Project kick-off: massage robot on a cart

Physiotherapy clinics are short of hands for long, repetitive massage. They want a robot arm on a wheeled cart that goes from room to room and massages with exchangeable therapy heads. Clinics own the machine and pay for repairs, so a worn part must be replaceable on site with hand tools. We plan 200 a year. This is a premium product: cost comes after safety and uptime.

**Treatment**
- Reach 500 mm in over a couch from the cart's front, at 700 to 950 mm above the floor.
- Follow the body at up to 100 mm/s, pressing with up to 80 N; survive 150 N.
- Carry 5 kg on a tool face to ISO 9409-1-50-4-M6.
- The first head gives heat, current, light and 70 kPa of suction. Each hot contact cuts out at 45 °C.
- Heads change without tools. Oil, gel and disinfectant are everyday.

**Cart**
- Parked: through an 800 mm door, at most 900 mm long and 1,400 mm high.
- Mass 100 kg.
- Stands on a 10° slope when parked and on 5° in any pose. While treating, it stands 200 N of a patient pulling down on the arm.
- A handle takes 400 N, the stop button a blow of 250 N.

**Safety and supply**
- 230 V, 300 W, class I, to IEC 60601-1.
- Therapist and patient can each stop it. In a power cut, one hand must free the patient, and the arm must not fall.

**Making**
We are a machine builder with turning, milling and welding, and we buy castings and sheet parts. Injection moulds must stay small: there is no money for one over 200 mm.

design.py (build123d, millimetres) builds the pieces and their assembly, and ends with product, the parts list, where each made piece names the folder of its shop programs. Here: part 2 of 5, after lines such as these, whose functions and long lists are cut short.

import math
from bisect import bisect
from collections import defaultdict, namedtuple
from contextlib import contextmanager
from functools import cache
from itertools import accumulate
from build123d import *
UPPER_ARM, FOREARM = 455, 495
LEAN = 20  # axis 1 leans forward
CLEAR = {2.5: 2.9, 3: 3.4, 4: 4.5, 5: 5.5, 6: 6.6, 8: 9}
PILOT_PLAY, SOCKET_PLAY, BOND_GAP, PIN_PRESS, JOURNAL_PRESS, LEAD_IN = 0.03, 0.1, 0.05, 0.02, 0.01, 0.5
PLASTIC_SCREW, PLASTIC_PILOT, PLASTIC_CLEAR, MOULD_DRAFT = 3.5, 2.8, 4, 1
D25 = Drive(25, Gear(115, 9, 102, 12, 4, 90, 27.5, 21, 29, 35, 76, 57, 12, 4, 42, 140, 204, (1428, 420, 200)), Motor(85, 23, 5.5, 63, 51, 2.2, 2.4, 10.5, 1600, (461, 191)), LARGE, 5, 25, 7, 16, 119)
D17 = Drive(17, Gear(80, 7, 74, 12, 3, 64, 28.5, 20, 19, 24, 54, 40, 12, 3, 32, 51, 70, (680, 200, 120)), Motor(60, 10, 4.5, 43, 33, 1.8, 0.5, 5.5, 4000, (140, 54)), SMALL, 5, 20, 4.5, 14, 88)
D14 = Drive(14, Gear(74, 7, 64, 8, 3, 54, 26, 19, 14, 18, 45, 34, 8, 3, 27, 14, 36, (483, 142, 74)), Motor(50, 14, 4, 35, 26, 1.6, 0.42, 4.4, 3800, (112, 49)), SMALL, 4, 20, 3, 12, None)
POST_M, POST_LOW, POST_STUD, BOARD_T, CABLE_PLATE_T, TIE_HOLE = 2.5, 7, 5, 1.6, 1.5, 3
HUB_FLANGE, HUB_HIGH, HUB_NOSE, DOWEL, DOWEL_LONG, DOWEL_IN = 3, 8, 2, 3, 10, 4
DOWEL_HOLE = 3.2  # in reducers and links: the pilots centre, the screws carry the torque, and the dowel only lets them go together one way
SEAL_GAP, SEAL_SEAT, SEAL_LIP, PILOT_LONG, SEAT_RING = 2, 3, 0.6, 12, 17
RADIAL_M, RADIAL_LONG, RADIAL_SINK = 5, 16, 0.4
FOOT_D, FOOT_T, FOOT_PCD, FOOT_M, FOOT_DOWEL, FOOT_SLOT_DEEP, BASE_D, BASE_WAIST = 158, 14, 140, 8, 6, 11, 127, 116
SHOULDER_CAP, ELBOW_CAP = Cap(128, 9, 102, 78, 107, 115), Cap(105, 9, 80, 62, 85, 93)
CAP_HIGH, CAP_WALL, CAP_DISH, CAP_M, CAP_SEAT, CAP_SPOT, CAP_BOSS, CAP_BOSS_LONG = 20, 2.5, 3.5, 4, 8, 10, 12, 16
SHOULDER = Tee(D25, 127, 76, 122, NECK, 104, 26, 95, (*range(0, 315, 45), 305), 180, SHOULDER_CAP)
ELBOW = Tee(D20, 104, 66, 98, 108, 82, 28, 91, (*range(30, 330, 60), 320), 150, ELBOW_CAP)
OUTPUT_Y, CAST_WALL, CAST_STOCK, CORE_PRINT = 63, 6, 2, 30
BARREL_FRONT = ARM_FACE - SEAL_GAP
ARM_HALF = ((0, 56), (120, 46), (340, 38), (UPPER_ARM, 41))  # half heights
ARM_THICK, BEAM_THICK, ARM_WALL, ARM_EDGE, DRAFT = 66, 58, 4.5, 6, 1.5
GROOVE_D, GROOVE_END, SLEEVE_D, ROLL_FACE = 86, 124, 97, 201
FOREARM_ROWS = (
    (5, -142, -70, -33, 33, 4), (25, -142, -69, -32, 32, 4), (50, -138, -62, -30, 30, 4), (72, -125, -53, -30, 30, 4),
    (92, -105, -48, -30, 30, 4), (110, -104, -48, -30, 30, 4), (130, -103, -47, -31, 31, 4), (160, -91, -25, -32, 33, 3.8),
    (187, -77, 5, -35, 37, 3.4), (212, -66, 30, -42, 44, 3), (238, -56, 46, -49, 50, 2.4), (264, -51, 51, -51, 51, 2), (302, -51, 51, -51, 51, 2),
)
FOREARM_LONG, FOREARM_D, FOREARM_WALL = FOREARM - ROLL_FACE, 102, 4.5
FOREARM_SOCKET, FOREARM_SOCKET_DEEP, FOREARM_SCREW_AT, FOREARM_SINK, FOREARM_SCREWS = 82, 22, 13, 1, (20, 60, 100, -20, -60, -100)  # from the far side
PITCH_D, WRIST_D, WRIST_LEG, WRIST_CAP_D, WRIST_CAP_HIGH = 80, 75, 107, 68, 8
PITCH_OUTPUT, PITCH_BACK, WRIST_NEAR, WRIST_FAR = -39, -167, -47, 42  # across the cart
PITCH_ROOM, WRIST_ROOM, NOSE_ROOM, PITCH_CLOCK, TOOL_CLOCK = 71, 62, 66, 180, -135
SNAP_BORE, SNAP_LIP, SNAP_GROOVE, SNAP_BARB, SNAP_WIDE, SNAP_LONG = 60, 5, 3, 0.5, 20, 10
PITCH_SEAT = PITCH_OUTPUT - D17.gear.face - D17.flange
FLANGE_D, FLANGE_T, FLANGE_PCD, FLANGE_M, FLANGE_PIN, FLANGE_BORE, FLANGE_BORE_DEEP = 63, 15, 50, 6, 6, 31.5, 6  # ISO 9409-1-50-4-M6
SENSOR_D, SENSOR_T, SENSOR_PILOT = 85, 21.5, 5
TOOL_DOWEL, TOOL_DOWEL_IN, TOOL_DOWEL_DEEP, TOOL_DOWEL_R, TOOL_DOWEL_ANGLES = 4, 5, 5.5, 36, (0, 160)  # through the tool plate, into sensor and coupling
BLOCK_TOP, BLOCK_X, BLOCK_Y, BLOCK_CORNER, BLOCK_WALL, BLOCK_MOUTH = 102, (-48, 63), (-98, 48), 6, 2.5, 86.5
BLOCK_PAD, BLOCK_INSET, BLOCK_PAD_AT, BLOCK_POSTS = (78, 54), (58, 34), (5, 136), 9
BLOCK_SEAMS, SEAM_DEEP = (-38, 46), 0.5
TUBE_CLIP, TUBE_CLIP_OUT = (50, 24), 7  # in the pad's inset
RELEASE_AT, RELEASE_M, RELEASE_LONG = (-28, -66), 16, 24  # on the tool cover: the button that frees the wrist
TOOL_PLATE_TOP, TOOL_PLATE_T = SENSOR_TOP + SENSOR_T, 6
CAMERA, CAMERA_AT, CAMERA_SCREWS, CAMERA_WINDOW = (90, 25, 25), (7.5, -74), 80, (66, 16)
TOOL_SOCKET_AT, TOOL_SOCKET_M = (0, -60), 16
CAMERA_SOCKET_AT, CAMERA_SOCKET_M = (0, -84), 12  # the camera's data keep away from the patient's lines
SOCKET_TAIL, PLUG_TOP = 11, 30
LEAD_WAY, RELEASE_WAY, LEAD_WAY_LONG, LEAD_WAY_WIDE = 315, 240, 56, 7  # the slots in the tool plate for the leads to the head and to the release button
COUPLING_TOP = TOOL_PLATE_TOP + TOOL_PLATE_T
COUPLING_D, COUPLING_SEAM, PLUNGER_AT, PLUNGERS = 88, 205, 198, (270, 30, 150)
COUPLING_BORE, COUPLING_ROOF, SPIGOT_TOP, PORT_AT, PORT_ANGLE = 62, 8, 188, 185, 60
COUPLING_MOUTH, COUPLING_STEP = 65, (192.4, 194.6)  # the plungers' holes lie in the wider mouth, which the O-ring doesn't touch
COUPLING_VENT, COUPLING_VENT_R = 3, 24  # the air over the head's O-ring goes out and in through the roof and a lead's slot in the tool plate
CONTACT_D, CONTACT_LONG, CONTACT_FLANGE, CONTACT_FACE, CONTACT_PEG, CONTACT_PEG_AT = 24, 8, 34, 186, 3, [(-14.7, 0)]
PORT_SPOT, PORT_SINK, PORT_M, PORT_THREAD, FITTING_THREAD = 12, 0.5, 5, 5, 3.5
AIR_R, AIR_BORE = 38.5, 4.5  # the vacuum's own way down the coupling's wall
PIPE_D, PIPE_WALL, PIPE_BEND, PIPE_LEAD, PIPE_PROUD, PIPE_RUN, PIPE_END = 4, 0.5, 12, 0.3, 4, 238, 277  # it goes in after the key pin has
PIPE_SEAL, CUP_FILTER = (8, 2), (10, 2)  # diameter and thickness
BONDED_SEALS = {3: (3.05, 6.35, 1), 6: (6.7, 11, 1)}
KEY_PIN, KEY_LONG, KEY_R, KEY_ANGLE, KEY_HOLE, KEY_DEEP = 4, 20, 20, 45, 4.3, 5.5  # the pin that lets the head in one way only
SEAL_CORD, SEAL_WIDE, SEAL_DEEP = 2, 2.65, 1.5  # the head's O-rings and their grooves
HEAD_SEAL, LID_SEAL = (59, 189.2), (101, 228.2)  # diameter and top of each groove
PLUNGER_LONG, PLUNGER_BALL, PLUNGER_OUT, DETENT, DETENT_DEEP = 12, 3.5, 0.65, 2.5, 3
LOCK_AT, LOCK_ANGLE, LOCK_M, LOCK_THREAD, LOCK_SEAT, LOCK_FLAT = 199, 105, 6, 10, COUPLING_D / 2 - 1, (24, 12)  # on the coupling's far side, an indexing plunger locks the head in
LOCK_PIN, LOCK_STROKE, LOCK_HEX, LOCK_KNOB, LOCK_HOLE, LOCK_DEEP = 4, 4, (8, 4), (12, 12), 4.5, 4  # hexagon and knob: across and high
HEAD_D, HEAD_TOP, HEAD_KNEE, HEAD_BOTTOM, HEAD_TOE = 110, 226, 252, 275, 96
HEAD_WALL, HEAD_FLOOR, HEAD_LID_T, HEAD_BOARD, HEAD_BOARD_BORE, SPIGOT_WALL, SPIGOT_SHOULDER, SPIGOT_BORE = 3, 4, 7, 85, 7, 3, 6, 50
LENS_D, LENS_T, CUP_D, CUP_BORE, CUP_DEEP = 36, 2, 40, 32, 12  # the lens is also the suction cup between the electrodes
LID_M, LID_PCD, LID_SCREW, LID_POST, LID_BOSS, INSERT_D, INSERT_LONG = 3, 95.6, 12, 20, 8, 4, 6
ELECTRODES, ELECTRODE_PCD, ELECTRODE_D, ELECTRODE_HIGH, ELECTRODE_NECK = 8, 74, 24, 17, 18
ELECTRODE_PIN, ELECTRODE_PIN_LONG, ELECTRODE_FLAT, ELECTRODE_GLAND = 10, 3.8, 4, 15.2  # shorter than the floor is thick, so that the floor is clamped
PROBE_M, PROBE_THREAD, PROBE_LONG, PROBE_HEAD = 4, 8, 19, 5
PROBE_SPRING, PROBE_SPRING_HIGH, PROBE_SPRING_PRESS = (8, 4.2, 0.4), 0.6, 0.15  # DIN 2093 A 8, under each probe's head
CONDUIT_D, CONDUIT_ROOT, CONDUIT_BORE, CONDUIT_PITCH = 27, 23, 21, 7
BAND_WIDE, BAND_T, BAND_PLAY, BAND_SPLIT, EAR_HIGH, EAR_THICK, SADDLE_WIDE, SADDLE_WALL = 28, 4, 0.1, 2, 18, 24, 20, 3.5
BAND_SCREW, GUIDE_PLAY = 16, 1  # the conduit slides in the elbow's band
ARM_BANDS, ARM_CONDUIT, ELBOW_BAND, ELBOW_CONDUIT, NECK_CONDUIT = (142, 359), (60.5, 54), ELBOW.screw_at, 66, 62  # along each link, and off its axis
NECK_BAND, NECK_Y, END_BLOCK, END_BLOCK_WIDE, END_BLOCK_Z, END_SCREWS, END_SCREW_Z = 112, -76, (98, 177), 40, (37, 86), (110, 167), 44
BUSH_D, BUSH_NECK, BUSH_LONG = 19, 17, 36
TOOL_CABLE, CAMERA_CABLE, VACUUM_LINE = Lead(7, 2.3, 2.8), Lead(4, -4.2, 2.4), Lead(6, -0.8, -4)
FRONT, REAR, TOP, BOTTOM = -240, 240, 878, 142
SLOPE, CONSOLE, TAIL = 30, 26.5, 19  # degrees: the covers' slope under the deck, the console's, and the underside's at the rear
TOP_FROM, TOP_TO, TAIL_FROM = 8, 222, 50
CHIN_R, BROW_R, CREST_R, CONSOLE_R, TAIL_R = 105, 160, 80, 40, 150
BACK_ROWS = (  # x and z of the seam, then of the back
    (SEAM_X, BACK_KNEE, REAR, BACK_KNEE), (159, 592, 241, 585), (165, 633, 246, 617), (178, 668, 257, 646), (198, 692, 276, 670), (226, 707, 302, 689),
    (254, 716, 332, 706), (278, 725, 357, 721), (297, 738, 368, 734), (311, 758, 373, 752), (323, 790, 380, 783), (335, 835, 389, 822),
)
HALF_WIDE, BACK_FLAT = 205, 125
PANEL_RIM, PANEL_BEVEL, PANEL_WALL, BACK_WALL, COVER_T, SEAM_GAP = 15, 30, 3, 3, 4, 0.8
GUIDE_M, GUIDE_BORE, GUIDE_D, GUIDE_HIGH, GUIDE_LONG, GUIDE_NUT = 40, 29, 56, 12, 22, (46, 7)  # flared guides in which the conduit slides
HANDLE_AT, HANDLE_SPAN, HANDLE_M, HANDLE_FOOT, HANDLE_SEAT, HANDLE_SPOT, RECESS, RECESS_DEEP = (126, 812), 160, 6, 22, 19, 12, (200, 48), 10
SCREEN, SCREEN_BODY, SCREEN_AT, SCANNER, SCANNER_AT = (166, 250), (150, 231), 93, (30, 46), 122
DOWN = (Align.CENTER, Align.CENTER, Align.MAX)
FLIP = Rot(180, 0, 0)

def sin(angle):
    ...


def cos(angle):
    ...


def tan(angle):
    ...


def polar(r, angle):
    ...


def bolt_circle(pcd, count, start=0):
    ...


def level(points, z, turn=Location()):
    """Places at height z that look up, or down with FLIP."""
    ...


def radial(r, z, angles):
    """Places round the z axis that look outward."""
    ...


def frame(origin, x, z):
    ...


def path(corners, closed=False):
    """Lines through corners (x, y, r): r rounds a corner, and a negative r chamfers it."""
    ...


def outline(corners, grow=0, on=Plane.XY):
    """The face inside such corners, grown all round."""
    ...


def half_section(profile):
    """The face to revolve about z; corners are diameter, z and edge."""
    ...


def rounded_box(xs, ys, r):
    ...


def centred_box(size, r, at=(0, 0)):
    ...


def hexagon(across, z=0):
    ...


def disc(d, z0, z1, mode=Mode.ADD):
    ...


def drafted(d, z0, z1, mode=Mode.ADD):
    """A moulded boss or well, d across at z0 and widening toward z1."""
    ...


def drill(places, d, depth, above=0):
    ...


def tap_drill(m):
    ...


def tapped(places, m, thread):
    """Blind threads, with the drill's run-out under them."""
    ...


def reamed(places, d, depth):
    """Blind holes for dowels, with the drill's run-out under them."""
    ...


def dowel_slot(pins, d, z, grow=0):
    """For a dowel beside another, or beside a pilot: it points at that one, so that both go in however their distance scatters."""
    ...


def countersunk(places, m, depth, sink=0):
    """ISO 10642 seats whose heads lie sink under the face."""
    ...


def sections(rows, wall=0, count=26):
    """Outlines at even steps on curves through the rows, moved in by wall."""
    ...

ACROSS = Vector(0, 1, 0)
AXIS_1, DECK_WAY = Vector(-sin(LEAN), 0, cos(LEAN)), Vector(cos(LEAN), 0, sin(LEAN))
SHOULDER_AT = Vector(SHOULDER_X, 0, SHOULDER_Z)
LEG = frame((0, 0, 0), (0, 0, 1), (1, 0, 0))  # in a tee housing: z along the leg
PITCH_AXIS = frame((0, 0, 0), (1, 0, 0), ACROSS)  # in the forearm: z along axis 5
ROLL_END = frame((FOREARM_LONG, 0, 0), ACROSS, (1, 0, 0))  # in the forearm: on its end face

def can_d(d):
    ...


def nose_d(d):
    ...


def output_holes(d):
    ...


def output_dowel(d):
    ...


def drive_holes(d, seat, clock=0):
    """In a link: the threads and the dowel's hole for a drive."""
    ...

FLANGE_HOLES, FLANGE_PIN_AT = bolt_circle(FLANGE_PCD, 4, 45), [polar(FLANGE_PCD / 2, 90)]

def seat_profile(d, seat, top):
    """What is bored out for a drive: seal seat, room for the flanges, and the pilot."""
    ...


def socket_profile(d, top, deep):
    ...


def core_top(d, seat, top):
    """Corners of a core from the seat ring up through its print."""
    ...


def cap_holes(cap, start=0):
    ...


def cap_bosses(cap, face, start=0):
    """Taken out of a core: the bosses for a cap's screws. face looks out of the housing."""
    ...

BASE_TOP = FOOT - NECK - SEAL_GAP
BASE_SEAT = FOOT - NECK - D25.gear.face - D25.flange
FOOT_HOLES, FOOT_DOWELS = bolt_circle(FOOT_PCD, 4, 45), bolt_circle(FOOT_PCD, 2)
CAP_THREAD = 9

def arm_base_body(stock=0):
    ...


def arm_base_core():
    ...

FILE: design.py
@cache
def make_arm_base():
    with BuildPart() as base:
        add(arm_base_body())
        add(arm_base_core(), mode=Mode.SUBTRACT)
        revolve(half_section(seat_profile(D25, BASE_SEAT, BASE_TOP)), Axis.Z, mode=Mode.SUBTRACT)
        drive_holes(D25, Pos(0, 0, BASE_SEAT))
        drill(level(FOOT_HOLES, 0, FLIP), FOOT_M, FOOT_T + 3)
        drill(level(FOOT_DOWELS[:1], 0, FLIP), FOOT_DOWEL, FOOT_T + 3)
        extrude(dowel_slot(FOOT_DOWELS, FOOT_DOWEL, 0), FOOT_SLOT_DEEP, mode=Mode.SUBTRACT)
    return base.part


def tee_seat(t):
    return OUTPUT_Y - t.drive.gear.face - t.drive.flange


def tee_screws(t):
    return [LEG * p for p in radial(t.leg_d / 2, t.screw_at, t.screws)]


@cache
def tee_body(t, stock=0):
    with BuildPart() as body:
        disc(t.d, -t.back - stock, BARREL_FRONT + stock)
        with Locations(LEG * Rot(0, 0, 90)):
            disc(t.leg_d, 0, t.leg + stock)
    return body.part


@cache
def tee_core(t):
    seat, bore, mouth, shoulder = tee_seat(t), t.leg_d - 2 * CAST_WALL, t.socket - 2 * CAST_STOCK, t.leg - t.socket_deep
    with BuildPart() as leg:
        revolve(half_section([(0, 0), (bore, 0), (bore, shoulder - 12, 3), (mouth, shoulder - 4, 3), (mouth, t.leg + CORE_PRINT), (0, t.leg + CORE_PRINT)]), Axis.Z)
    with BuildPart() as core:
        add(leg.part.moved(LEG))
        disc(t.d, seat - SEAT_RING - 6, BARREL_FRONT, Mode.SUBTRACT)  # the barrel's wall runs on round the seat
        revolve(half_section([(0, -t.back - CORE_PRINT), (t.cap.bore, -t.back - CORE_PRINT), (t.cap.bore, seat - SEAT_RING - 4, 1.5), *core_top(t.drive, seat, BARREL_FRONT)]), Axis.Z)
        cap_bosses(t.cap, Pos(0, 0, -t.back) * FLIP)
    return core.part


def tee_housing(t):
    d, seat = t.drive, tee_seat(t)
    with BuildPart() as socket:
        revolve(half_section(socket_profile(t.socket, t.leg, t.socket_deep)), Axis.Z)
    with BuildPart() as housing:
        add(tee_body(t))
        add(tee_core(t), mode=Mode.SUBTRACT)
        revolve(half_section(seat_profile(d, seat, BARREL_FRONT)), Axis.Z, mode=Mode.SUBTRACT)
        add(socket.part.moved(LEG), mode=Mode.SUBTRACT)
        drive_holes(d, Pos(0, 0, seat), t.clock)
        tapped(level(cap_holes(t.cap), -t.back, FLIP), CAP_M, CAP_THREAD)
        countersunk(tee_screws(t), RADIAL_M, 11, RADIAL_SINK)
    return housing.part


@cache
def make_shoulder_housing():
    return tee_housing(SHOULDER)


@cache
def make_elbow_housing():
    return tee_housing(ELBOW)


ARM_ENDS = ((0, SHOULDER), (UPPER_ARM, ELBOW))
ARM_BOLTS = [(x, 0) for x in ARM_BANDS]  # the casting is bolted down here for machining; the bands cover the holes
ARM_SPOT, WRIST_SPOT = 12, 8  # the floor is faced this much wider than the output's bolt circle


def arm_half(x):
    (x0, h0), (x1, h1) = next((a, b) for a, b in zip(ARM_HALF, ARM_HALF[1:]) if x <= b[0])
    return h0 + (h1 - h0) * (x - x0) / (x1 - x0)


def arm_end(x):
    """The frame of the drive at one end of the upper arm, on the arm's middle plane."""
    return Pos(x, 0, 0) * Rot(0, 0, 180 if x else 0)


@cache
def arm_beam(grow=0):
    """The beam between the barrels, parted at z = 0."""
    side = [(x, h + grow, 500 if 0 < x < UPPER_ARM else 0) for x, h in ARM_HALF]
    plan = outline([(x, -h, r) for x, h, r in side] + side[::-1])
    with BuildPart() as beam:
        extrude(plan, BEAM_THICK / 2 + grow, taper=DRAFT)
        long_edges = [e for e in beam.edges().group_by(Axis.Z)[-1] if abs(e.center().Y) > 1]
        fillet(long_edges, ARM_EDGE + grow)
        mirror(about=Plane.XY)
    return beam.part


@cache
def upper_arm_body(stock=0):
    half = ARM_THICK / 2
    with BuildPart() as body:
        add(arm_beam())
        for x, t in ARM_ENDS:
            widest, end = t.d + 2, t.d + 2 - 2 * (half + stock) * tan(DRAFT)
            revolve(Pos(x, 0, 0) * half_section([(0, -half - stock), (end, -half - stock), (widest, 0), (end, half + stock), (0, half + stock)]), Axis((x, 0, 0), (0, 0, 1)))
    return body.part


@cache
def upper_arm_core():
    half = ARM_THICK / 2
    with BuildPart() as core:
        add(arm_beam(-ARM_WALL))
        for x, t in ARM_ENDS:
            bore, hole, floor = t.cap.bore, nose_d(t.drive) - 2 * CAST_STOCK, -half + t.drive.floor + CAST_STOCK - 0.5
            revolve(Pos(x, 0, 0) * half_section([(0, -half - 20), (hole - 3, -half - 20), (hole, -half - CAST_STOCK), (hole, floor), (bore, floor, 3), (bore, half + CAST_STOCK), (bore - 4, half + CORE_PRINT), (0, half + CORE_PRINT)]), Axis((x, 0, 0), (0, 0, 1)))
            cap_bosses(t.cap, Pos(x, 0, half), 45)
    return core.part


@cache
def make_upper_arm():
    half = ARM_THICK / 2
    with BuildPart() as arm:
        add(upper_arm_body())
        add(upper_arm_core(), mode=Mode.SUBTRACT)
        for x, t in ARM_ENDS:
            d, end = t.drive, arm_end(x)
            with Locations(end):
                disc(d.gear.out_pcd + ARM_SPOT, t.drive.floor - half, 0, Mode.SUBTRACT)
            with Locations(end * Pos(0, 0, -half) * FLIP):
                CounterSinkHole(nose_d(d) / 2, nose_d(d) / 2 + LEAD_IN, t.drive.floor, 90)
            drill([end * p for p in level(output_holes(d), -half, FLIP)], CLEAR[d.gear.out_m], t.drive.floor)
            drill([end * p for p in level(output_dowel(d), -half, FLIP)], DOWEL_HOLE, t.drive.floor)
            tapped([end * p for p in level(cap_holes(t.cap, 45), half)], CAP_M, CAP_THREAD)
        drill(level(ARM_BOLTS, BEAM_THICK / 2), CLEAR[6], BEAM_THICK)
    return arm.part


ROLL_SEAT = ROLL_FACE - D17.gear.face - D17.flange


def roll_housing_profile():
    top, low, spigot = ROLL_FACE - SEAL_GAP, ELBOW.leg - ELBOW.socket_deep + 1, ELBOW.socket - SOCKET_PLAY
    seal, room, bore = D17.seal, D17.seal - 3, can_d(D17)
    return [(seal, top, -LEAD_IN), (SLEEVE_D, top, -1), (SLEEVE_D, GROOVE_END, -1), (GROOVE_D, GROOVE_END), (GROOVE_D, ELBOW.leg), (spigot, ELBOW.leg), (spigot, low, -1), (bore + 1, low, -0.5),
            (bore + 1, ROLL_SEAT - SEAT_RING - 1), (bore, ROLL_SEAT - SEAT_RING), (bore, ROLL_SEAT, -0.3), (room, ROLL_SEAT), (room, top - SEAL_SEAT), (seal, top - SEAL_SEAT)]


def roll_housing_screws():
    return radial(ELBOW.socket / 2, ELBOW.screw_at, ELBOW.screws)


@cache
def make_roll_housing():
    with BuildPart() as housing:
        revolve(half_section(roll_housing_profile()), Axis.Z)
        drive_holes(D17, Pos(0, 0, ROLL_SEAT))
        drill(roll_housing_screws(), RADIAL_M, 7)
    return housing.part


def snap_profile(face, way):
    """The bore and groove for a wrist cap in the face at z = face, which looks up or down."""
    steps = [(0, 0), (SNAP_BORE + 2, 0), (SNAP_BORE, 1), (SNAP_BORE, SNAP_LIP), (SNAP_BORE + 3, SNAP_LIP), (SNAP_BORE + 3, SNAP_LIP + SNAP_GROOVE), (SNAP_BORE, SNAP_LIP + SNAP_GROOVE), (SNAP_BORE, SNAP_LONG + 6), (0, SNAP_LONG + 6)]
    return [(d, face - way * deep) for d, deep in steps]


def pilot_profile(d, seat):
    """The bore for a wrist drive, whose flanges stay outside."""
    return socket_profile(can_d(d), seat, SEAT_RING + 4)


def revolved(profile, at):
    with BuildPart() as body:
        revolve(half_section(profile), Axis.Z)
    return body.part.moved(at)


def forearm_screws():
    return [ROLL_END * p for p in radial(FOREARM_D / 2, -FOREARM_SCREW_AT, FOREARM_SCREWS)]


@cache
def forearm_skin(wall=0):
    with BuildPart() as skin:
        loft(sections(FOREARM_ROWS, wall))
    return skin.part


@cache
def forearm_body(stock=0):
    with BuildPart() as body:
        add(forearm_skin())
        with Locations(PITCH_AXIS * Rot(0, 0, 180)):
            disc(PITCH_D, PITCH_BACK - stock, PITCH_SEAT + stock)
        split(bisect_by=Plane.YZ.offset(FOREARM_LONG + stock), keep=Keep.BOTTOM)
    return body.part


@cache
def forearm_core():
    mouth, ring, lip = FOREARM_SOCKET - 2 * CAST_STOCK, can_d(D17) - 2 * CAST_STOCK, SNAP_BORE - 2 * CAST_STOCK
    neck = FOREARM_SOCKET / 2
    rows = (*FOREARM_ROWS[1:-2], (FOREARM_LONG - FOREARM_SOCKET_DEEP - 2, -neck, neck, -neck, neck, 2))
    with BuildPart() as core:
        loft(sections(rows, FOREARM_WALL))
        with Locations(PITCH_AXIS):
            disc(PITCH_D + 4, PITCH_SEAT - SEAT_RING - 4, 0, Mode.SUBTRACT)
        with Locations(ROLL_END):
            disc(mouth, -FOREARM_SOCKET_DEEP - 14, CORE_PRINT)
        add(revolved([(0, PITCH_BACK - CORE_PRINT), (lip, PITCH_BACK - CORE_PRINT), (lip, PITCH_BACK + SNAP_LONG), (PITCH_ROOM, PITCH_BACK + SNAP_LONG + 4), (PITCH_ROOM, PITCH_SEAT - SEAT_RING - 2),
                      (ring, PITCH_SEAT - SEAT_RING + 3), (ring, PITCH_SEAT + CORE_PRINT), (0, PITCH_SEAT + CORE_PRINT)], PITCH_AXIS * Rot(0, 0, 180)))
    return core.part


@cache
def make_forearm():
    with BuildPart() as arm:
        add(forearm_body())
        add(forearm_core(), mode=Mode.SUBTRACT)
        add(revolved(socket_profile(FOREARM_SOCKET, 0, FOREARM_SOCKET_DEEP), ROLL_END), mode=Mode.SUBTRACT)
        add(revolved(pilot_profile(D17, PITCH_SEAT), PITCH_AXIS), mode=Mode.SUBTRACT)
        add(revolved(snap_profile(PITCH_BACK, -1), PITCH_AXIS), mode=Mode.SUBTRACT)
        drive_holes(D17, PITCH_AXIS * Pos(0, 0, PITCH_SEAT), PITCH_CLOCK)
        countersunk(forearm_screws(), RADIAL_M, 12, FOREARM_SINK)
    return arm.part


WRIST_FACE = PITCH_OUTPUT + HUB_FLANGE


@cache
def wrist_body(stock=0):
    with BuildPart() as body:
        disc(PITCH_D + 1, WRIST_NEAR - stock, WRIST_FAR + stock)
        with Locations(LEG * Rot(0, 0, 90)):
            disc(WRIST_D, 0, WRIST_LEG + stock)
    return body.part


@cache
def wrist_core():
    ring, lip, hole, nose = can_d(D14) - 2 * CAST_STOCK, SNAP_BORE - 2 * CAST_STOCK, nose_d(D17) - 2 * CAST_STOCK, NOSE_ROOM - 2 * CAST_STOCK
    floor = WRIST_FACE + D17.floor + 1.5
    with BuildPart() as core:
        revolve(half_section([(0, WRIST_NEAR - CORE_PRINT), (nose, WRIST_NEAR - CORE_PRINT), (nose, WRIST_FACE - 3), (hole, WRIST_FACE - 1.5), (hole, floor), (PITCH_ROOM - 1, floor + 1.5, 3), (PITCH_ROOM - 1, WRIST_FAR - SNAP_LONG - 4),
                              (lip, WRIST_FAR - SNAP_LONG), (lip, WRIST_FAR + CORE_PRINT), (0, WRIST_FAR + CORE_PRINT)]), Axis.Z)
        add(revolved([(0, 5), (WRIST_ROOM - 12, 5), (WRIST_ROOM, 30), (WRIST_ROOM, WRIST_LEG - SEAT_RING - 1), (ring, WRIST_LEG - SEAT_RING + 3), (ring, WRIST_LEG + CORE_PRINT), (0, WRIST_LEG + CORE_PRINT)], LEG))
    return core.part


@cache
def make_wrist_housing():
    with BuildPart() as housing:
        add(wrist_body())
        add(wrist_core(), mode=Mode.SUBTRACT)
        disc(NOSE_ROOM, WRIST_NEAR, WRIST_FACE, Mode.SUBTRACT)
        disc(D17.gear.out_pcd + WRIST_SPOT, WRIST_FACE + D17.floor, 0, Mode.SUBTRACT)
        with Locations(Pos(0, 0, WRIST_FACE) * FLIP):
            CounterSinkHole(nose_d(D17) / 2, nose_d(D17) / 2 + LEAD_IN, D17.floor, 90)
        drill(level(output_holes(D17), WRIST_FACE, FLIP), CLEAR[D17.gear.out_m], D17.floor)
        drill(level(output_dowel(D17), WRIST_FACE, FLIP), DOWEL_HOLE, D17.floor)
        revolve(half_section(snap_profile(WRIST_FAR, 1)), Axis.Z, mode=Mode.SUBTRACT)
        add(revolved(pilot_profile(D14, WRIST_LEG), LEG), mode=Mode.SUBTRACT)
        drive_holes(D14, LEG * Pos(0, 0, WRIST_LEG), TOOL_CLOCK)
    return housing.part


def cap_form(c):
    """The cap's outside, with the wells for its screws."""
    floor = CAP_HIGH - CAP_DISH
    with BuildPart() as form:
        revolve(half_section([(0, floor), (c.dish - 3, floor, 2), (c.dish, CAP_HIGH, 1.5), (c.crown, CAP_HIGH, 4), (c.d - 0.4, c.rim, 4), (c.d, 0), (0, 0)]), Axis.Z)
        with Locations(*cap_holes(c)):
            drafted(CAP_SPOT, CAP_SEAT, CAP_HIGH, Mode.SUBTRACT)
    return form.part


def joint_cap(c):
    w, roof, floor, lip = CAP_WALL, CAP_HIGH - CAP_WALL, CAP_HIGH - CAP_DISH - CAP_WALL, c.bore - 1.6
    with BuildPart() as room:
        revolve(half_section([(0, floor), (c.dish - 1, floor, 3), (c.dish + w + 1, roof, 0.5), (c.crown - 2, roof, 1.5), (c.d - 2 * w - 0.4, c.rim - 1, 1.5), (c.d - 2 * w, 0), (0, 0)]), Axis.Z)
        with PolarLocations(c.pcd / 2, 4):
            drafted(2 * CAP_M + 1, 0, CAP_SEAT, Mode.SUBTRACT)
            drafted(CAP_SPOT + 3.6, CAP_SEAT - w, CAP_HIGH, Mode.SUBTRACT)
        with BuildSketch(Plane.XY.offset(CAP_SEAT - w)), PolarLocations(c.pcd / 2, 4):
            Rectangle(CAP_BOSS, 9, align=(Align.MIN, Align.CENTER))
        extrude(amount=CAP_HIGH, taper=-MOULD_DRAFT, mode=Mode.SUBTRACT)
    with BuildPart() as spigot:
        revolve(half_section([(lip, -2, -0.5), (lip + 0.4, roof), (lip - 3.6, roof), (lip - 3, -2)]), Axis.Z)
        with Locations(*cap_holes(c)):
            disc(CAP_BOSS + 5, -2, 0, Mode.SUBTRACT)
    with BuildPart() as cap:
        add(cap_form(c))
        add(room.part - spigot.part, mode=Mode.SUBTRACT)
        add(split(spigot.part, Plane.XY, Keep.BOTTOM, mode=Mode.PRIVATE))
        with Locations(*cap_holes(c)):
            drafted(CLEAR[CAP_M], CAP_SEAT, 0, Mode.SUBTRACT)
    return cap.part


@cache
def make_shoulder_cap():
    return joint_cap(SHOULDER_CAP)


@cache
def make_elbow_cap():
    return joint_cap(ELBOW_CAP)


def wrist_cap_form():
    with BuildPart() as form:
        revolve(half_section([(0, WRIST_CAP_HIGH), (WRIST_CAP_D - 0.3, WRIST_CAP_HIGH, 4), (WRIST_CAP_D, 0), (0, 0)]), Axis.Z)
    return form.part


@cache
def make_wrist_cap():
    """Its spigot springs oval while the two barbs pass the housing's lip; their 45 degree backs let it be prised off."""
    spigot, bore, barb, skirt, root, tip = SNAP_BORE - 0.2, SNAP_BORE - 3, SNAP_BORE + 2 * SNAP_BARB, WRIST_CAP_D - 3.6, 4.5, -SNAP_LIP - 3
    with BuildPart() as barbs:
        revolve(half_section([(spigot - 1, 0.1 - SNAP_LIP), (spigot, 0.1 - SNAP_LIP), (barb, -SNAP_LIP - SNAP_BARB), (barb - 0.1, -SNAP_LIP - 1), (spigot - 1, tip)]), Axis.Z)
        Box(SNAP_WIDE, WRIST_CAP_D, WRIST_CAP_D, mode=Mode.INTERSECT)
    with BuildPart() as cap:
        add(wrist_cap_form())
        revolve(half_section([(0, WRIST_CAP_HIGH - 2.2), (bore - 0.2, WRIST_CAP_HIGH - 2.2, 0.8), (bore - 0.1, root), (skirt - 0.2, root, 0.5), (skirt, 0), (0, 0)]), Axis.Z, mode=Mode.SUBTRACT)
        revolve(half_section([(barb + 0.3, root), (barb + 0.1, 0), (spigot, 0), (spigot - 0.2, tip + 1), (spigot - 1, tip), (bore + 0.2, tip), (bore - 0.1, root)]), Axis.Z)
        add(barbs.part)
    return cap.part


# ---- Tool; z = 0 is the wrist centre
SENSOR_HOLES, SENSOR_THREAD, SENSOR_SEAT = bolt_circle(FLANGE_PCD, 4), 13, 10
BLOCK_SCREWS = [(x, y) for x in (BLOCK_X[0] + BLOCK_POSTS, BLOCK_X[1] - BLOCK_POSTS) for y in (BLOCK_Y[0] + BLOCK_POSTS, BLOCK_Y[1] - BLOCK_POSTS)]
CAMERA_HOLES = [(CAMERA_AT[0] + way * CAMERA_SCREWS / 2, CAMERA_AT[1]) for way in (-1, 1)]
LID_D = HEAD_D - 2 * HEAD_WALL - 0.6
ELECTRODE_HOLES = bolt_circle(ELECTRODE_PCD, ELECTRODES)
KEY_AT, TOOL_DOWELS = [polar(KEY_R, KEY_ANGLE)], [polar(TOOL_DOWEL_R, a) for a in TOOL_DOWEL_ANGLES]
COUPLING_VENT_AT = [polar(COUPLING_VENT_R, RELEASE_WAY)]
LID_LOW, LID_HOLES = HEAD_TOP + HEAD_LID_T, bolt_circle(LID_PCD, 4, 180 / ELECTRODES)
LID_BOSS_TOP, AIR_AT = LID_LOW + LID_POST, [polar(AIR_R, PORT_ANGLE)]
PROBE_HOLE = PROBE_LONG - BOARD_T  # from the pin's end
PROBE_SEAT = HEAD_BOTTOM - HEAD_FLOOR - BOARD_T - PROBE_SPRING_HIGH + PROBE_SPRING_PRESS


@cache
def make_force_sensor():
    """Ordered with a radial slot for the flange's pin, and a hole and a slot for the dowels on its tool side."""
    low, pilot, seam = -SENSOR_T, FLANGE_BORE - PILOT_PLAY, -14
    with BuildPart() as sensor:
        revolve(half_section([(12, SENSOR_PILOT), (pilot, SENSOR_PILOT, -LEAD_IN), (pilot, 0), (SENSOR_D, 0, -1), (SENSOR_D, seam), (SENSOR_D - 2, seam), (SENSOR_D - 2, seam - 1), (SENSOR_D, seam - 1), (SENSOR_D, low, -1), (12, low)]), Axis.Z)
        drill(level(FLANGE_HOLES, 0), CLEAR[FLANGE_M], SENSOR_T)
        drill(level(FLANGE_HOLES, low, FLIP), 11, SENSOR_T - SENSOR_SEAT)
        drill(level(SENSOR_HOLES, low, FLIP), FLANGE_M, SENSOR_THREAD)
        extrude(dowel_slot([(0, 0), SENSOR_HOLES[0]], FLANGE_PIN, 0), -TOOL_DOWEL_DEEP, mode=Mode.SUBTRACT)
        drill(level(TOOL_DOWELS[:1], low, FLIP), TOOL_DOWEL, TOOL_DOWEL_DEEP)
        extrude(dowel_slot(TOOL_DOWELS, TOOL_DOWEL, low), TOOL_DOWEL_DEEP, mode=Mode.SUBTRACT)
    return sensor.part


@cache
def make_tool_plate():
    with BuildPart() as plate:
        extrude(outline(rounded_box(BLOCK_X, BLOCK_Y, BLOCK_CORNER)), TOOL_PLATE_T)
        extrude(outline(centred_box(CAMERA_WINDOW, 4, CAMERA_AT)), TOOL_PLATE_T, mode=Mode.SUBTRACT)
        with BuildSketch():
            Circle(CONTACT_D / 2 - 2)
            for way in (LEAD_WAY, RELEASE_WAY):
                SlotCenterPoint(polar(LEAD_WAY_LONG / 2, way), polar(LEAD_WAY_LONG, way), LEAD_WAY_WIDE)
        extrude(amount=TOOL_PLATE_T, mode=Mode.SUBTRACT)
        for holes, d in ((SENSOR_HOLES, CLEAR[FLANGE_M]), (BLOCK_SCREWS, 4), (CAMERA_HOLES, CLEAR[3]), (TOOL_DOWELS, TOOL_DOWEL - PIN_PRESS)):
            drill(level(holes, TOOL_PLATE_T), d, TOOL_PLATE_T)
    return plate.part


BLOCK_HIGH = TOOL_PLATE_TOP - BLOCK_TOP
BLOCK_NEAR = Plane((0, BLOCK_Y[0], 0), x_dir=(1, 0, 0), z_dir=(0, -cos(MOULD_DRAFT), sin(MOULD_DRAFT)))
PAD_AT, PAD_PROUD, INSET_DEEP = (BLOCK_PAD_AT[0], TOOL_PLATE_TOP - BLOCK_PAD_AT[1]), 1.8, 1.6

def tool_cover_form(wall=0):
    """The cover's outside, with the framed pad and the seams on its near face, or with its wall taken off, the inside."""
    with BuildPart() as form:
        extrude(outline(rounded_box(BLOCK_X, BLOCK_Y, BLOCK_CORNER), -wall), BLOCK_HIGH - wall, taper=MOULD_DRAFT)
        fillet(form.edges().group_by(Axis.Z)[-1], 1 if wall else 2)
        if not wall:
            extrude(outline(centred_box(BLOCK_PAD, 3, PAD_AT), on=BLOCK_NEAR), PAD_PROUD, taper=20)
            extrude(outline(centred_box(BLOCK_INSET, 2, PAD_AT), on=BLOCK_NEAR.offset(PAD_PROUD)), -INSET_DEEP, taper=5, mode=Mode.SUBTRACT)
            for x in BLOCK_SEAMS:
                extrude(outline(centred_box((SEAM_GAP, 3 * BLOCK_HIGH), 0, (x, 0)), on=BLOCK_NEAR), -SEAM_DEEP, taper=20, mode=Mode.SUBTRACT)
    return form.part


@cache
def make_tool_cover():
    with BuildPart() as cover:
        add(tool_cover_form())
        add(tool_cover_form(BLOCK_WALL), mode=Mode.SUBTRACT)
        for holes, d in (([(0, 0)], BLOCK_MOUTH), ([TOOL_SOCKET_AT], TOOL_SOCKET_M + 0.3), ([CAMERA_SOCKET_AT], CAMERA_SOCKET_M + 0.3), ([RELEASE_AT], RELEASE_M + 0.3), (BLOCK_SCREWS, CLEAR[4])):
            drill(level(holes, BLOCK_HIGH), d, BLOCK_WALL)
    return cover.part


@cache
def make_tube_clip():
    """Stands on z = 0; the tube runs along y, and snaps in from the front."""
    (wide, long), jaw, top = TUBE_CLIP, VACUUM_LINE.d / 2 + 1.5, TUBE_CLIP_OUT + 2
    half = [(wide / 2, 0), (wide / 2, 1), (jaw, 3, 2), (jaw, top, 0.5)]
    with BuildPart() as clip:
        extrude(outline([*half, *((-c[0], *c[1:]) for c in half[::-1])], on=Plane.XZ), long / 2, both=True)
        drill([Pos(0, 0, TUBE_CLIP_OUT) * Rot(90, 0, 0)], VACUUM_LINE.d, long, above=long)
    return clip.part


@cache
def make_camera():  # looks down
    with BuildPart() as camera:
        extrude(outline(centred_box(CAMERA[:2], 4)), CAMERA[2])
        drill(level([(x, 0) for x in (-24, -8, 8, 24)], 0, FLIP), 9, 1)
        drill(level([(way * CAMERA_SCREWS / 2, 0) for way in (-1, 1)], 0, FLIP), 3, 5)
    return camera.part


@cache
def make_socket(m):
    with BuildPart() as socket:
        extrude(hexagon(m + 3), 4)
        disc(m, -SOCKET_TAIL, 0)
        disc(m - 4, 4, 12)
    return socket.part


@cache
def make_panel_nut(m, across, high):
    with BuildPart() as nut:
        extrude(hexagon(across), -high)
        disc(m, -high, 0, Mode.SUBTRACT)
    return nut.part


@cache
def make_plug(m):
    with BuildPart() as plug:
        revolve(half_section([(m - 4, 5), (m + 1, 5, -1), (m + 1, 15, -1), (m - 2, 15), (m - 2, 17), (m, 17), (m, 22), (m - 6, PLUG_TOP), (0, PLUG_TOP), (0, 12), (m - 4, 12)]), Axis.Z)
    return plug.part


def coupling_profile():
    top, roof, (narrow, wide) = -COUPLING_TOP, -COUPLING_TOP - COUPLING_ROOF, COUPLING_STEP
    return [(CONTACT_D, top), (COUPLING_D, top, -0.5), (COUPLING_D, -COUPLING_SEAM, -0.5), (COUPLING_MOUTH, -COUPLING_SEAM, -1), (COUPLING_MOUTH, -wide), (COUPLING_BORE, -narrow), (COUPLING_BORE, roof),
            (CONTACT_D, roof, -0.3)]


def plunger_places(r):
    return radial(r, -PLUNGER_AT, PLUNGERS)


def port_place():
    return radial(COUPLING_D / 2 - PORT_SINK, -PORT_AT, [PORT_ANGLE])


def lock_place(r):
    return radial(r, -LOCK_AT, [LOCK_ANGLE])


@cache
def make_coupling():
    wall = (COUPLING_D - COUPLING_BORE) / 2
    with BuildPart() as coupling:
        revolve(half_section(coupling_profile()), Axis.Z)
        drill(level(SENSOR_HOLES, -COUPLING_TOP), CLEAR[FLANGE_M], COUPLING_ROOF)
        drill(plunger_places(COUPLING_D / 2), 6, wall + 1)
        with Locations(Rot(0, 0, LOCK_ANGLE) * Pos(LOCK_SEAT, 0, -COUPLING_SEAM)):
            Box(wall, *LOCK_FLAT, align=(Align.MIN, Align.CENTER, Align.MIN), mode=Mode.SUBTRACT)  # a flat for the lock's shoulder
        drill(lock_place(LOCK_SEAT), LOCK_M, wall)
        drill(level(KEY_AT, -COUPLING_TOP), KEY_PIN - PIN_PRESS, COUPLING_ROOF)
        drill(level(CONTACT_PEG_AT, -COUPLING_TOP), CONTACT_PEG, COUPLING_ROOF)
        drill(level(COUPLING_VENT_AT, -COUPLING_TOP), COUPLING_VENT, COUPLING_ROOF)
        reamed(level(TOOL_DOWELS[:1], -COUPLING_TOP), TOOL_DOWEL, TOOL_DOWEL_DEEP)
        extrude(dowel_slot(TOOL_DOWELS, TOOL_DOWEL, -COUPLING_TOP), -TOOL_DOWEL_DEEP, mode=Mode.SUBTRACT)
        drill(port_place(), PORT_SPOT, 0, above=PORT_SINK)  # a flat for the fitting's seal
        tapped(port_place(), PORT_M, PORT_THREAD)  # blind, so that the vacuum keeps out of the contacts' room
        drill(level(AIR_AT, -COUPLING_SEAM, FLIP), AIR_BORE, COUPLING_SEAM - PORT_AT)
        drill(level(AIR_AT, -COUPLING_SEAM, FLIP), *PIPE_SEAL)
    return coupling.part


def head_spigot_profile(grooves=True):
    nose, neck, (narrow, wide), low, floor = COUPLING_BORE - 0.1, COUPLING_MOUTH - 0.1, COUPLING_STEP, -LID_LOW, -SPIGOT_TOP - CONTACT_LONG
    room, roof = COUPLING_D - 2 * SPIGOT_WALL, -COUPLING_SEAM - SPIGOT_SHOULDER

    def groove(d, root, top):
        return [(d, -top), (root, -top), (root, -top - SEAL_WIDE), (d, -top - SEAL_WIDE)] * grooves

    return [(CONTACT_D, -SPIGOT_TOP, -0.3), (nose, -SPIGOT_TOP, -LEAD_IN), *groove(nose, *HEAD_SEAL), (nose, -narrow - 0.5), (neck, -wide - 0.5), (neck, -COUPLING_SEAM), (COUPLING_D, -COUPLING_SEAM, -0.5),
            (COUPLING_D, -HEAD_TOP), (LID_D, -HEAD_TOP, -0.3), *groove(LID_D, *LID_SEAL), (LID_D, low, -LEAD_IN), (room, low), (room, roof), (SPIGOT_BORE, roof),
            (SPIGOT_BORE, floor), (CONTACT_D, floor)]


@cache
def make_head_spigot():
    with BuildPart() as spigot:
        revolve(half_section(head_spigot_profile()), Axis.Z)
        drill(plunger_places(COUPLING_MOUTH / 2), DETENT, DETENT_DEEP)
        drill(lock_place(COUPLING_MOUTH / 2), LOCK_HOLE, LOCK_DEEP)  # blind, so that the head stays sealed
        drill(level(KEY_AT, -SPIGOT_TOP), KEY_HOLE, KEY_DEEP)
        drill(level(CONTACT_PEG_AT, -SPIGOT_TOP), CONTACT_PEG, CONTACT_PEG + 1)
        drill(level(AIR_AT, -COUPLING_SEAM), PIPE_D + 2 * BOND_GAP, SPIGOT_SHOULDER)
        drill(level(LID_HOLES, -HEAD_TOP), CLEAR[LID_M], HEAD_LID_T)
    return spigot.part


def air_pipe_corners():
    """From the coupling down and in to the head's axis, in the plane of the port."""
    return [(AIR_R, PIPE_PROUD - COUPLING_SEAM), (AIR_R, -PIPE_RUN, PIPE_BEND), (0, -PIPE_RUN, PIPE_BEND), (0, -PIPE_END)]


@cache
def make_air_pipe():
    """Of plastic, so that no way leads from the patient to the earthed spigot."""
    corners = air_pipe_corners()
    with BuildPart() as pipe:
        with BuildSketch(Plane.XY.offset(corners[0][1])), Locations((AIR_R, 0)):
            Circle(PIPE_D / 2)
            Circle(PIPE_D / 2 - PIPE_WALL, mode=Mode.SUBTRACT)
        sweep(path=Plane.XZ * Wire(path(corners)))
        chamfer([end.outer_wire().edge() for end in pipe.faces().filter_by(Plane.XY)], PIPE_LEAD)
    return pipe.part


@cache
def make_pipe_seal():
    """Pressed into a seat under z = 0; its lip is drawn into the pipe, and the air outside presses it on."""
    (d, thick), lip = PIPE_SEAL, PIPE_D - 0.3
    with BuildPart() as seal:
        revolve(half_section([(d + PIN_PRESS, 0), (d + PIN_PRESS, -thick), (PIPE_D + 0.6, -thick), (lip, -0.5), (PIPE_D + 0.4, 0)]), Axis.Z)
    return seal.part


@cache
def make_cup_filter():
    d, thick = CUP_FILTER
    with BuildPart() as sieve:
        disc(d + 2 * BOND_GAP, -thick, 0)
        disc(PIPE_D - 2 * PIPE_WALL, -thick, 0, Mode.SUBTRACT)
    return sieve.part


@cache
def make_contact_block(high):
    """The contacts' springs press its flange onto z = 0, and its peg clocks it."""
    with BuildPart() as block:
        revolve(half_section([(0, -CONTACT_LONG), (CONTACT_D - BOND_GAP, -CONTACT_LONG, -LEAD_IN), (CONTACT_D - BOND_GAP, 0), (CONTACT_FLANGE, 0), (CONTACT_FLANGE, high, -LEAD_IN), (0, high)]), Axis.Z)
        with Locations(*CONTACT_PEG_AT):
            disc(CONTACT_PEG - BOND_GAP, -CONTACT_PEG, 0)
        drill(level(bolt_circle(18, 12), high), 1.5, 1)
    return block.part


@cache
def make_plunger():
    """Its face is at z = 0; the ball is drawn as the head's detent presses it back."""
    with BuildPart() as plunger:
        disc(6, -PLUNGER_LONG, 0)
        with Locations((0, 0, PLUNGER_BALL / 2 - PLUNGER_LONG - PLUNGER_OUT)):
            Sphere(PLUNGER_BALL / 2)
        Box(6, 1, 3, mode=Mode.SUBTRACT)
    return plunger.part


@cache
def make_lock_body():
    """Its shoulder is at z = 0."""
    across, high = LOCK_HEX
    with BuildPart() as body:
        extrude(hexagon(across), high)
        revolve(half_section([*shank(LOCK_M, LOCK_THREAD), (LOCK_M, 0), (0, 0)]), Axis.Z)
        disc(LOCK_PIN + BOND_GAP, -LOCK_THREAD, high, Mode.SUBTRACT)
    return body.part


@cache
def make_lock_pin():
    """Drawn locked: the spring in the body holds its knob down on the hexagon."""
    (neck, seat), (d, high), tip = LOCK_HEX, LOCK_KNOB, -LOCK_THREAD - LOCK_STROKE
    with BuildPart() as pin:
        revolve(half_section([(0, tip), (LOCK_PIN, tip, -0.3), (LOCK_PIN, seat), (neck, seat), (neck, seat + high / 2, 2), (d, seat + high - 3, 1), (d, seat + high, 1), (0, seat + high)]), Axis.Z)
    return pin.part


@cache
def make_bonded_seal(m):  # as tightened
    bore, d, thick = BONDED_SEALS[m]
    with BuildPart() as seal:
        disc(d, 0, thick)
        disc(bore, 0, thick, Mode.SUBTRACT)
    return seal.part


@cache
def make_push_in_fitting():
    with BuildPart() as fitting:
        revolve(half_section([(2.5, -FITTING_THREAD), (PORT_M, -FITTING_THREAD), (PORT_M, 0), (10, 0), (10, 12), (8, 12), (8, 13), (11, 13), (11, 15), (VACUUM_LINE.d, 15), (VACUUM_LINE.d, 3), (2.5, 3)]), Axis.Z)
    return fitting.part


@cache
def make_o_ring(bore):
    with BuildPart() as ring:
        Torus((bore + SEAL_CORD) / 2, SEAL_CORD / 2)
    return ring.part


def head_shell_form():
    knee, low = -HEAD_KNEE, -HEAD_BOTTOM
    with BuildPart() as form:
        revolve(half_section([(0, -HEAD_TOP), (HEAD_D, -HEAD_TOP, 1.5), (HEAD_D - 0.8, knee), (HEAD_D - 2.2, knee - 1), (HEAD_D - 3.4, knee - 12, 25), (HEAD_TOE, low, 3), (LENS_D + 0.2, low),
                              (LENS_D + 0.2, low + LENS_T), (0, low + LENS_T)]), Axis.Z)
        drill(level(ELECTRODE_HOLES, low, FLIP), ELECTRODE_GLAND, SEAL_DEEP + 0.05)
    return form.part


@cache
def make_head_shell():
    knee, floor, bore = -HEAD_KNEE, -HEAD_BOTTOM + HEAD_FLOOR, HEAD_D - 2 * HEAD_WALL
    with BuildPart() as bosses:
        with Locations(*LID_HOLES):  # low, and cored down to the wall, so that it doesn't sink
            drafted(LID_BOSS, -LID_BOSS_TOP, floor - 1)
        with BuildSketch(Plane.XY.offset(-LID_BOSS_TOP)), Locations(*LID_HOLES):
            Circle(INSERT_D / 2)
        extrude(amount=floor - 1 + LID_BOSS_TOP, taper=MOULD_DRAFT, mode=Mode.SUBTRACT)
    with BuildPart() as room:
        revolve(half_section([(0, -HEAD_TOP), (bore + 1.2, -HEAD_TOP), (bore + 0.1, -HEAD_TOP - 1), (bore - 0.5, knee + 2), (bore - 3.4, knee - 11), (HEAD_TOE - 4, floor, 1.5), (0, floor)]), Axis.Z)
        add(bosses.part, mode=Mode.SUBTRACT)
    with BuildPart() as shell:
        add(head_shell_form())
        add(room.part, mode=Mode.SUBTRACT)
        drill(level([(0, 0)], floor), LENS_D - 4, HEAD_FLOOR)
        with BuildSketch(Plane.XY.offset(floor)), PolarLocations(ELECTRODE_PCD / 2, ELECTRODES):
            Circle(ELECTRODE_PIN / 2 + 0.1)
            add(outline(rounded_box((ELECTRODE_FLAT + 0.1, ELECTRODE_PIN), (-ELECTRODE_PIN / 2, ELECTRODE_PIN / 2), 0)), mode=Mode.SUBTRACT)
        extrude(amount=-HEAD_FLOOR, mode=Mode.SUBTRACT)
    return shell.part


def electrode_profile():
    """Its neck is a cone, which a wipe reaches."""
    pin = ELECTRODE_PIN_LONG
    return [(0, pin), (ELECTRODE_PIN, pin, -0.3), (ELECTRODE_PIN, 0), (ELECTRODE_NECK, 0), (ELECTRODE_D, -5, 2), (ELECTRODE_D, -ELECTRODE_HIGH, 4), (0, -ELECTRODE_HIGH)]


@cache
def make_electrode():
    with BuildPart() as electrode:
        revolve(half_section(electrode_profile()), Axis.Z)
        drill(level([(0, 0)], ELECTRODE_PIN_LONG), tap_drill(PROBE_M), PROBE_HOLE)
        drill(level([(0, 0)], ELECTRODE_PIN_LONG), PROBE_M, PROBE_THREAD)
        with Locations((ELECTRODE_FLAT, 0, SEAL_DEEP)):
            Box(ELECTRODE_PIN, ELECTRODE_PIN, ELECTRODE_PIN, align=(Align.MIN, Align.CENTER, Align.MIN), mode=Mode.SUBTRACT)
    return electrode.part


@cache
def make_probe():
    with BuildPart() as probe:
        extrude(hexagon(7), PROBE_HEAD)
        revolve(half_section([(0, 0), (PROBE_M, 0), (PROBE_M, -PROBE_THREAD, -0.3), (3, -PROBE_THREAD), (3, -PROBE_LONG, -0.5), (0, -PROBE_LONG)]), Axis.Z)
    return probe.part


@cache
def make_probe_spring():
    """Its rim stands on the board's pad at z = 0; it is drawn free, into the probe's head."""
    d, bore, thick = PROBE_SPRING
    with BuildPart() as spring:
        revolve(half_section([(d, 0), (d, thick), (bore, PROBE_SPRING_HIGH), (bore, PROBE_SPRING_HIGH - thick)]), Axis.Z)
    return spring.part


CUP_ROOF = CUP_DEEP - ELECTRODE_HIGH


def lens_profile(bore):
    """z = 0 is the shell's underside; the rim lies level with the electrodes' faces."""
    rim = -ELECTRODE_HIGH
    return [(bore, LENS_T), (LENS_D, LENS_T, -0.3), (LENS_D, 0), (CUP_D, 0), (CUP_D, rim, 1.5), (CUP_BORE, rim, 1.5), (CUP_BORE, CUP_ROOF, 2), (bore, CUP_ROOF)]


@cache
def make_lens():
    with BuildPart() as lens:
        revolve(half_section(lens_profile(AIR_BORE)), Axis.Z)
        drill([Pos(0, 0, LENS_T)], *PIPE_SEAL)
        drill([Pos(0, 0, CUP_ROOF) * FLIP], *CUP_FILTER)
    return lens.part


@cache
def make_head_board():
    with BuildPart() as board:
        disc(HEAD_BOARD, 0, BOARD_T)
        disc(HEAD_BOARD_BORE, 0, BOARD_T, Mode.SUBTRACT)
        drill(level(ELECTRODE_HOLES, BOARD_T), 4.3, BOARD_T)
    return board.part


# ---- Conduit and clamps: x along the link, y toward the conduit, z across the cart
ARM_WAY = Vector(ARM_BANDS[1] - ARM_BANDS[0], ARM_CONDUIT[1] - ARM_CONDUIT[0]).normalized()
ARM_RUN = [Vector(ARM_BANDS[0], ARM_CONDUIT[0]) - ARM_WAY * 18, Vector(ARM_BANDS[1], ARM_CONDUIT[1]) + ARM_WAY * 16, (UPPER_ARM - 8, 68, -2), (UPPER_ARM + 34, 68, -10)]
ELBOW_RUN = [(ELBOW_BAND + 34, ELBOW_CONDUIT, 0), (ELBOW_BAND - 22, ELBOW_CONDUIT, 0), (0, 68, 8), (-44, 61, 19), (-72, 39, 31)]
NECK_RUN = [(END_BLOCK[1] - 16, NECK_Y, NECK_CONDUIT), (END_BLOCK[1] + 5, NECK_Y, NECK_CONDUIT), (236, -58, 67), (288, -33, 69)]  # in the forearm
LUG = CONDUIT_D / 2 + 4.5  # from the conduit's centre to the screw beyond it
SCREW_SEAT = 5  # from a clamp's split to its screws' heads


def run_path(points):
    """Straight through the clamps, then bending freely."""
    a, b, *rest = map(Vector, points)
    return Wire([Edge.make_line(a, b), Edge.make_spline([b, *rest], [(b - a).normalized(), (rest[-1] - rest[-2]).normalized()])])


def conduit(points):
    line = run_path(points)
    ribs = round(line.length / CONDUIT_PITCH)

    def ring(u, d):
        way = line.tangent_at(u)
        return Face(Wire.make_circle(d / 2, Plane(line.position_at(u), x_dir=way.cross(Vector(0, 1, 1)), z_dir=way)))

    crests = [((k + f) / ribs, d) for k in range(ribs) for f, d in ((0, CONDUIT_ROOT), (0.25, CONDUIT_D), (0.75, CONDUIT_D))]
    with BuildPart() as hose:
        loft([ring(u, d) for u, d in (*crests, (1, CONDUIT_ROOT))], ruled=True)
        loft([ring(k / 16, CONDUIT_BORE) for k in range(17)], mode=Mode.SUBTRACT)
    return hose.part


@cache
def make_arm_conduit():
    return conduit(ARM_RUN)


@cache
def make_elbow_conduit():
    return conduit(ELBOW_RUN)


@cache
def make_forearm_conduit():
    return conduit(NECK_RUN)


def band_screws(x, half, lift):
    """The ear's screw comes from the near side, the saddle's from the far one."""
    return [Pos(x, -half - BAND_T - EAR_HIGH / 2, -SCREW_SEAT) * FLIP, Pos(x, lift + LUG, SCREW_SEAT)]


def clamp_holes(screws):
    drill(screws, 7.5, 0, above=30)
    drill(screws, PLASTIC_CLEAR, SCREW_SEAT)
    drill(screws, PLASTIC_PILOT, BAND_SCREW + 2)


def band_half(x, link, around, half, lift, side, way=(1, 0, 0), play=0):
    """One half of a band clamp with its ear and its saddle; side is -1 for the near one."""
    saddle = CONDUIT_D / 2 + SADDLE_WALL
    with BuildPart() as band:
        add(around)
        with Locations((x, 0, 0)):
            Box(BAND_WIDE, 300, 300, mode=Mode.INTERSECT)
        extrude(outline(rounded_box((x - BAND_WIDE / 2, x + BAND_WIDE / 2), (-half - BAND_T - EAR_HIGH, 5 - half), 4)), EAR_THICK / 2, both=True)
        extrude(outline([(half - 4, -saddle), (lift + LUG + 5, -saddle, 8), (lift + LUG + 5, saddle, 8), (half - 4, saddle)], on=Plane.YZ.offset(x)), SADDLE_WIDE / 2, both=True)
        with Locations((x, lift, 0)):
            Cylinder(SADDLE_WIDE / 2 - 3, 2 * saddle + 4)
        add(link, mode=Mode.SUBTRACT)
        bore = Plane((x, lift, 0), z_dir=way).location
        drill([bore], CONDUIT_D + play, BAND_WIDE, above=BAND_WIDE)
        if play:  # lead-ins for the conduit's ribs
            with Locations(*[bore * turn * Pos(0, 0, SADDLE_WIDE / 2) for turn in (Location(), FLIP)]):
                Cone((CONDUIT_D + play) / 2, (CONDUIT_D + play) / 2 + 1, 1, align=DOWN, mode=Mode.SUBTRACT)
        clamp_holes(band_screws(x, half, lift))
        split(bisect_by=Plane.XY, keep=Keep.TOP if side > 0 else Keep.BOTTOM)
        with Locations((x, lift if play else lift + 2 * LUG, 0)):  # the gap that the screws draw on; a guide's halves meet beyond the conduit
            Box(2 * BAND_WIDE, 300, BAND_SPLIT, align=(Align.CENTER, Align.MAX, Align.CENTER), mode=Mode.SUBTRACT)
    return band.part


@cache
def make_arm_band(k, side):
    return band_half(ARM_BANDS[k], arm_beam(BAND_PLAY), arm_beam(BAND_T), arm_half(ARM_BANDS[k]), ARM_CONDUIT[k], side, ARM_WAY)


@cache
def make_elbow_band(side):
    link, around = (revolved([(0, 0), (d, 0), (d, 2 * ELBOW.leg), (0, 2 * ELBOW.leg)], LEG) for d in (ELBOW.leg_d + 2 * BAND_PLAY, ELBOW.leg_d + 2 * BAND_T))
    return band_half(ELBOW_BAND, link, around, ELBOW.leg_d / 2, ELBOW_CONDUIT, side, play=GUIDE_PLAY)


NECK_HALF, NECK_WIDE = 30.5, 56


def end_block_screws():
    spots = [(NECK_BAND, -NECK_HALF - BAND_T - EAR_HIGH + 4), *((x, END_SCREW_Z) for x in END_SCREWS)]
    return [frame((x, NECK_Y - SCREW_SEAT, z), (1, 0, 0), -ACROSS) for x, z in spots]


@cache
def make_end_block(side):
    """The band round the forearm's neck, with the block that ends the conduit."""
    (x0, x1), (z0, z1), half, across = END_BLOCK, END_BLOCK_Z, END_BLOCK_WIDE / 2, NECK_WIDE / 2 + BAND_T
    along = [Pos(x1, NECK_Y, NECK_CONDUIT) * Rot(0, 90, 0)]
    with BuildPart() as block:
        extrude(outline(rounded_box((NECK_Y - across, NECK_Y + across), (-NECK_HALF - BAND_T, z0 + 1), 14), on=Plane.YZ.offset(NECK_BAND)), BAND_WIDE / 2, both=True)
        extrude(outline(rounded_box((x0, x0 + BAND_WIDE), (-NECK_HALF - BAND_T - EAR_HIGH - 5, 0), 4), on=Plane.XZ.offset(-NECK_Y)), EAR_THICK / 2, both=True)
        extrude(outline([(NECK_Y - half, z0), (NECK_Y + half, z0), (NECK_Y + half, z1, 14), (NECK_Y - half, z1, 14)], on=Plane.YZ.offset(x0)), x1 - x0)
        add(forearm_skin(-BAND_PLAY), mode=Mode.SUBTRACT)
        drill(along, CONDUIT_D, x1 - x0 - 4)
        drill(along, BUSH_NECK, x1 - x0)
        clamp_holes(end_block_screws())
        split(bisect_by=Plane.XZ.offset(-NECK_Y - side * BAND_SPLIT / 2), keep=Keep.BOTTOM if side > 0 else Keep.TOP)
    return block.part


@cache
def make_cable_bush():
    """Grips the two cables and the tube, each in a hole of its own."""
    with BuildPart() as bush:
        revolve(half_section([(0, -6), (BUSH_D + 2, -6), (BUSH_D + 2, -4), (BUSH_NECK, -4), (BUSH_NECK, 0), (BUSH_D, 0), (BUSH_D, 4), (BUSH_NECK, 4), (BUSH_NECK, 7), (BUSH_D, 7), (BUSH_D, 24), (BUSH_NECK, 25),
                              (BUSH_NECK, 30), (BUSH_D, 30), (BUSH_D, BUSH_LONG, -1), (0, BUSH_LONG)]), Axis.Z)
        for lead in (TOOL_CABLE, CAMERA_CABLE, VACUUM_LINE):
            drill(level([(lead.across, -lead.aside)], BUSH_LONG), lead.d, BUSH_LONG + 6)
    return bush.part


# ---- Cabinet covers
def console_z(x):
    return TOP - (x - TOP_TO) * tan(CONSOLE)


def tail_z(x):
    return BOTTOM + (x - TAIL_FROM) * tan(TAIL)


BROW = (FRONT, TOP - (TOP_FROM - FRONT) * tan(SLOPE), BROW_R)
CREST, CONSOLE_KNEE = (TOP_FROM, TOP, CREST_R), (TOP_TO, TOP, CONSOLE_R)
BROW_REACH = BROW_R * tan(45 - SLOPE / 2)
BROW_CENTRE = Vector(FRONT + BROW_R, 0, BROW[1] - BROW_REACH)
PANEL_END = 350  # the side panel is formed this long, and trimmed at the seam
SIDE = [(FRONT, BOTTOM, CHIN_R), (TAIL_FROM, BOTTOM, TAIL_R), (PANEL_END, tail_z(PANEL_END), 25), (PANEL_END, console_z(PANEL_END), 25), CONSOLE_KNEE, CREST, BROW]
SLOPE_WAY, SLOPE_NORMAL = Vector(cos(SLOPE), 0, sin(SLOPE)), Vector(-sin(SLOPE), 0, cos(SLOPE))
SPLIT_AT = SHOULDER_AT - AXIS_1 * ((SHOULDER_AT - Vector(TOP_FROM, 0, TOP)).dot(SLOPE_NORMAL) / cos(SLOPE - LEAN))  # where axis 1 passes the slope
SLOPE_FRAME = frame(SPLIT_AT, SLOPE_WAY, SLOPE_NORMAL)
CONSOLE_FRAME = frame((TOP_TO, 0, TOP), (cos(CONSOLE), 0, -sin(CONSOLE)), (sin(CONSOLE), 0, cos(CONSOLE)))
TAIL_FRAME = frame((TAIL_FROM, 0, BOTTOM), (cos(TAIL), 0, sin(TAIL)), (-sin(TAIL), 0, cos(TAIL)))
SCREEN_FRAME, SCANNER_FRAME = CONSOLE_FRAME * Pos(SCREEN_AT, 0, 0), Pos(SCANNER_AT, 0, TOP)
NEAR_FRAME = frame((0, PANEL_RIM - HALF_WIDE, 0), (1, 0, 0), -ACROSS)
FAR_FRAME = frame((0, HALF_WIDE - PANEL_RIM, 0), (-1, 0, 0), ACROSS)
HANDLE_HOLES = [(HANDLE_AT[0] + way * HANDLE_SPAN / 2, HANDLE_AT[1]) for way in (-1, 1)]
CONSOLE_SEAM, CONSOLE_TIP = 123, 179  # down the console's slope
GUIDE_HOLE = GUIDE_M + 0.5


def brow_frame(angle):
    """On the front cover, so many degrees down the brow from the slope."""
    normal = Vector(-sin(SLOPE + angle), 0, cos(SLOPE + angle))
    return frame(BROW_CENTRE + normal * BROW_R, ACROSS.cross(normal), normal)


@cache
def back_line(column):
    """The seam (column 0) or the back (2) above the knee, in the side view."""
    points = [Vector(*row[column : column + 2]) for row in BACK_ROWS]
    return Edge.make_spline(points, [Vector(0, points[1].Y - points[0].Y), points[-1] - points[-2]], parameters=list(range(len(points))), scale=False)
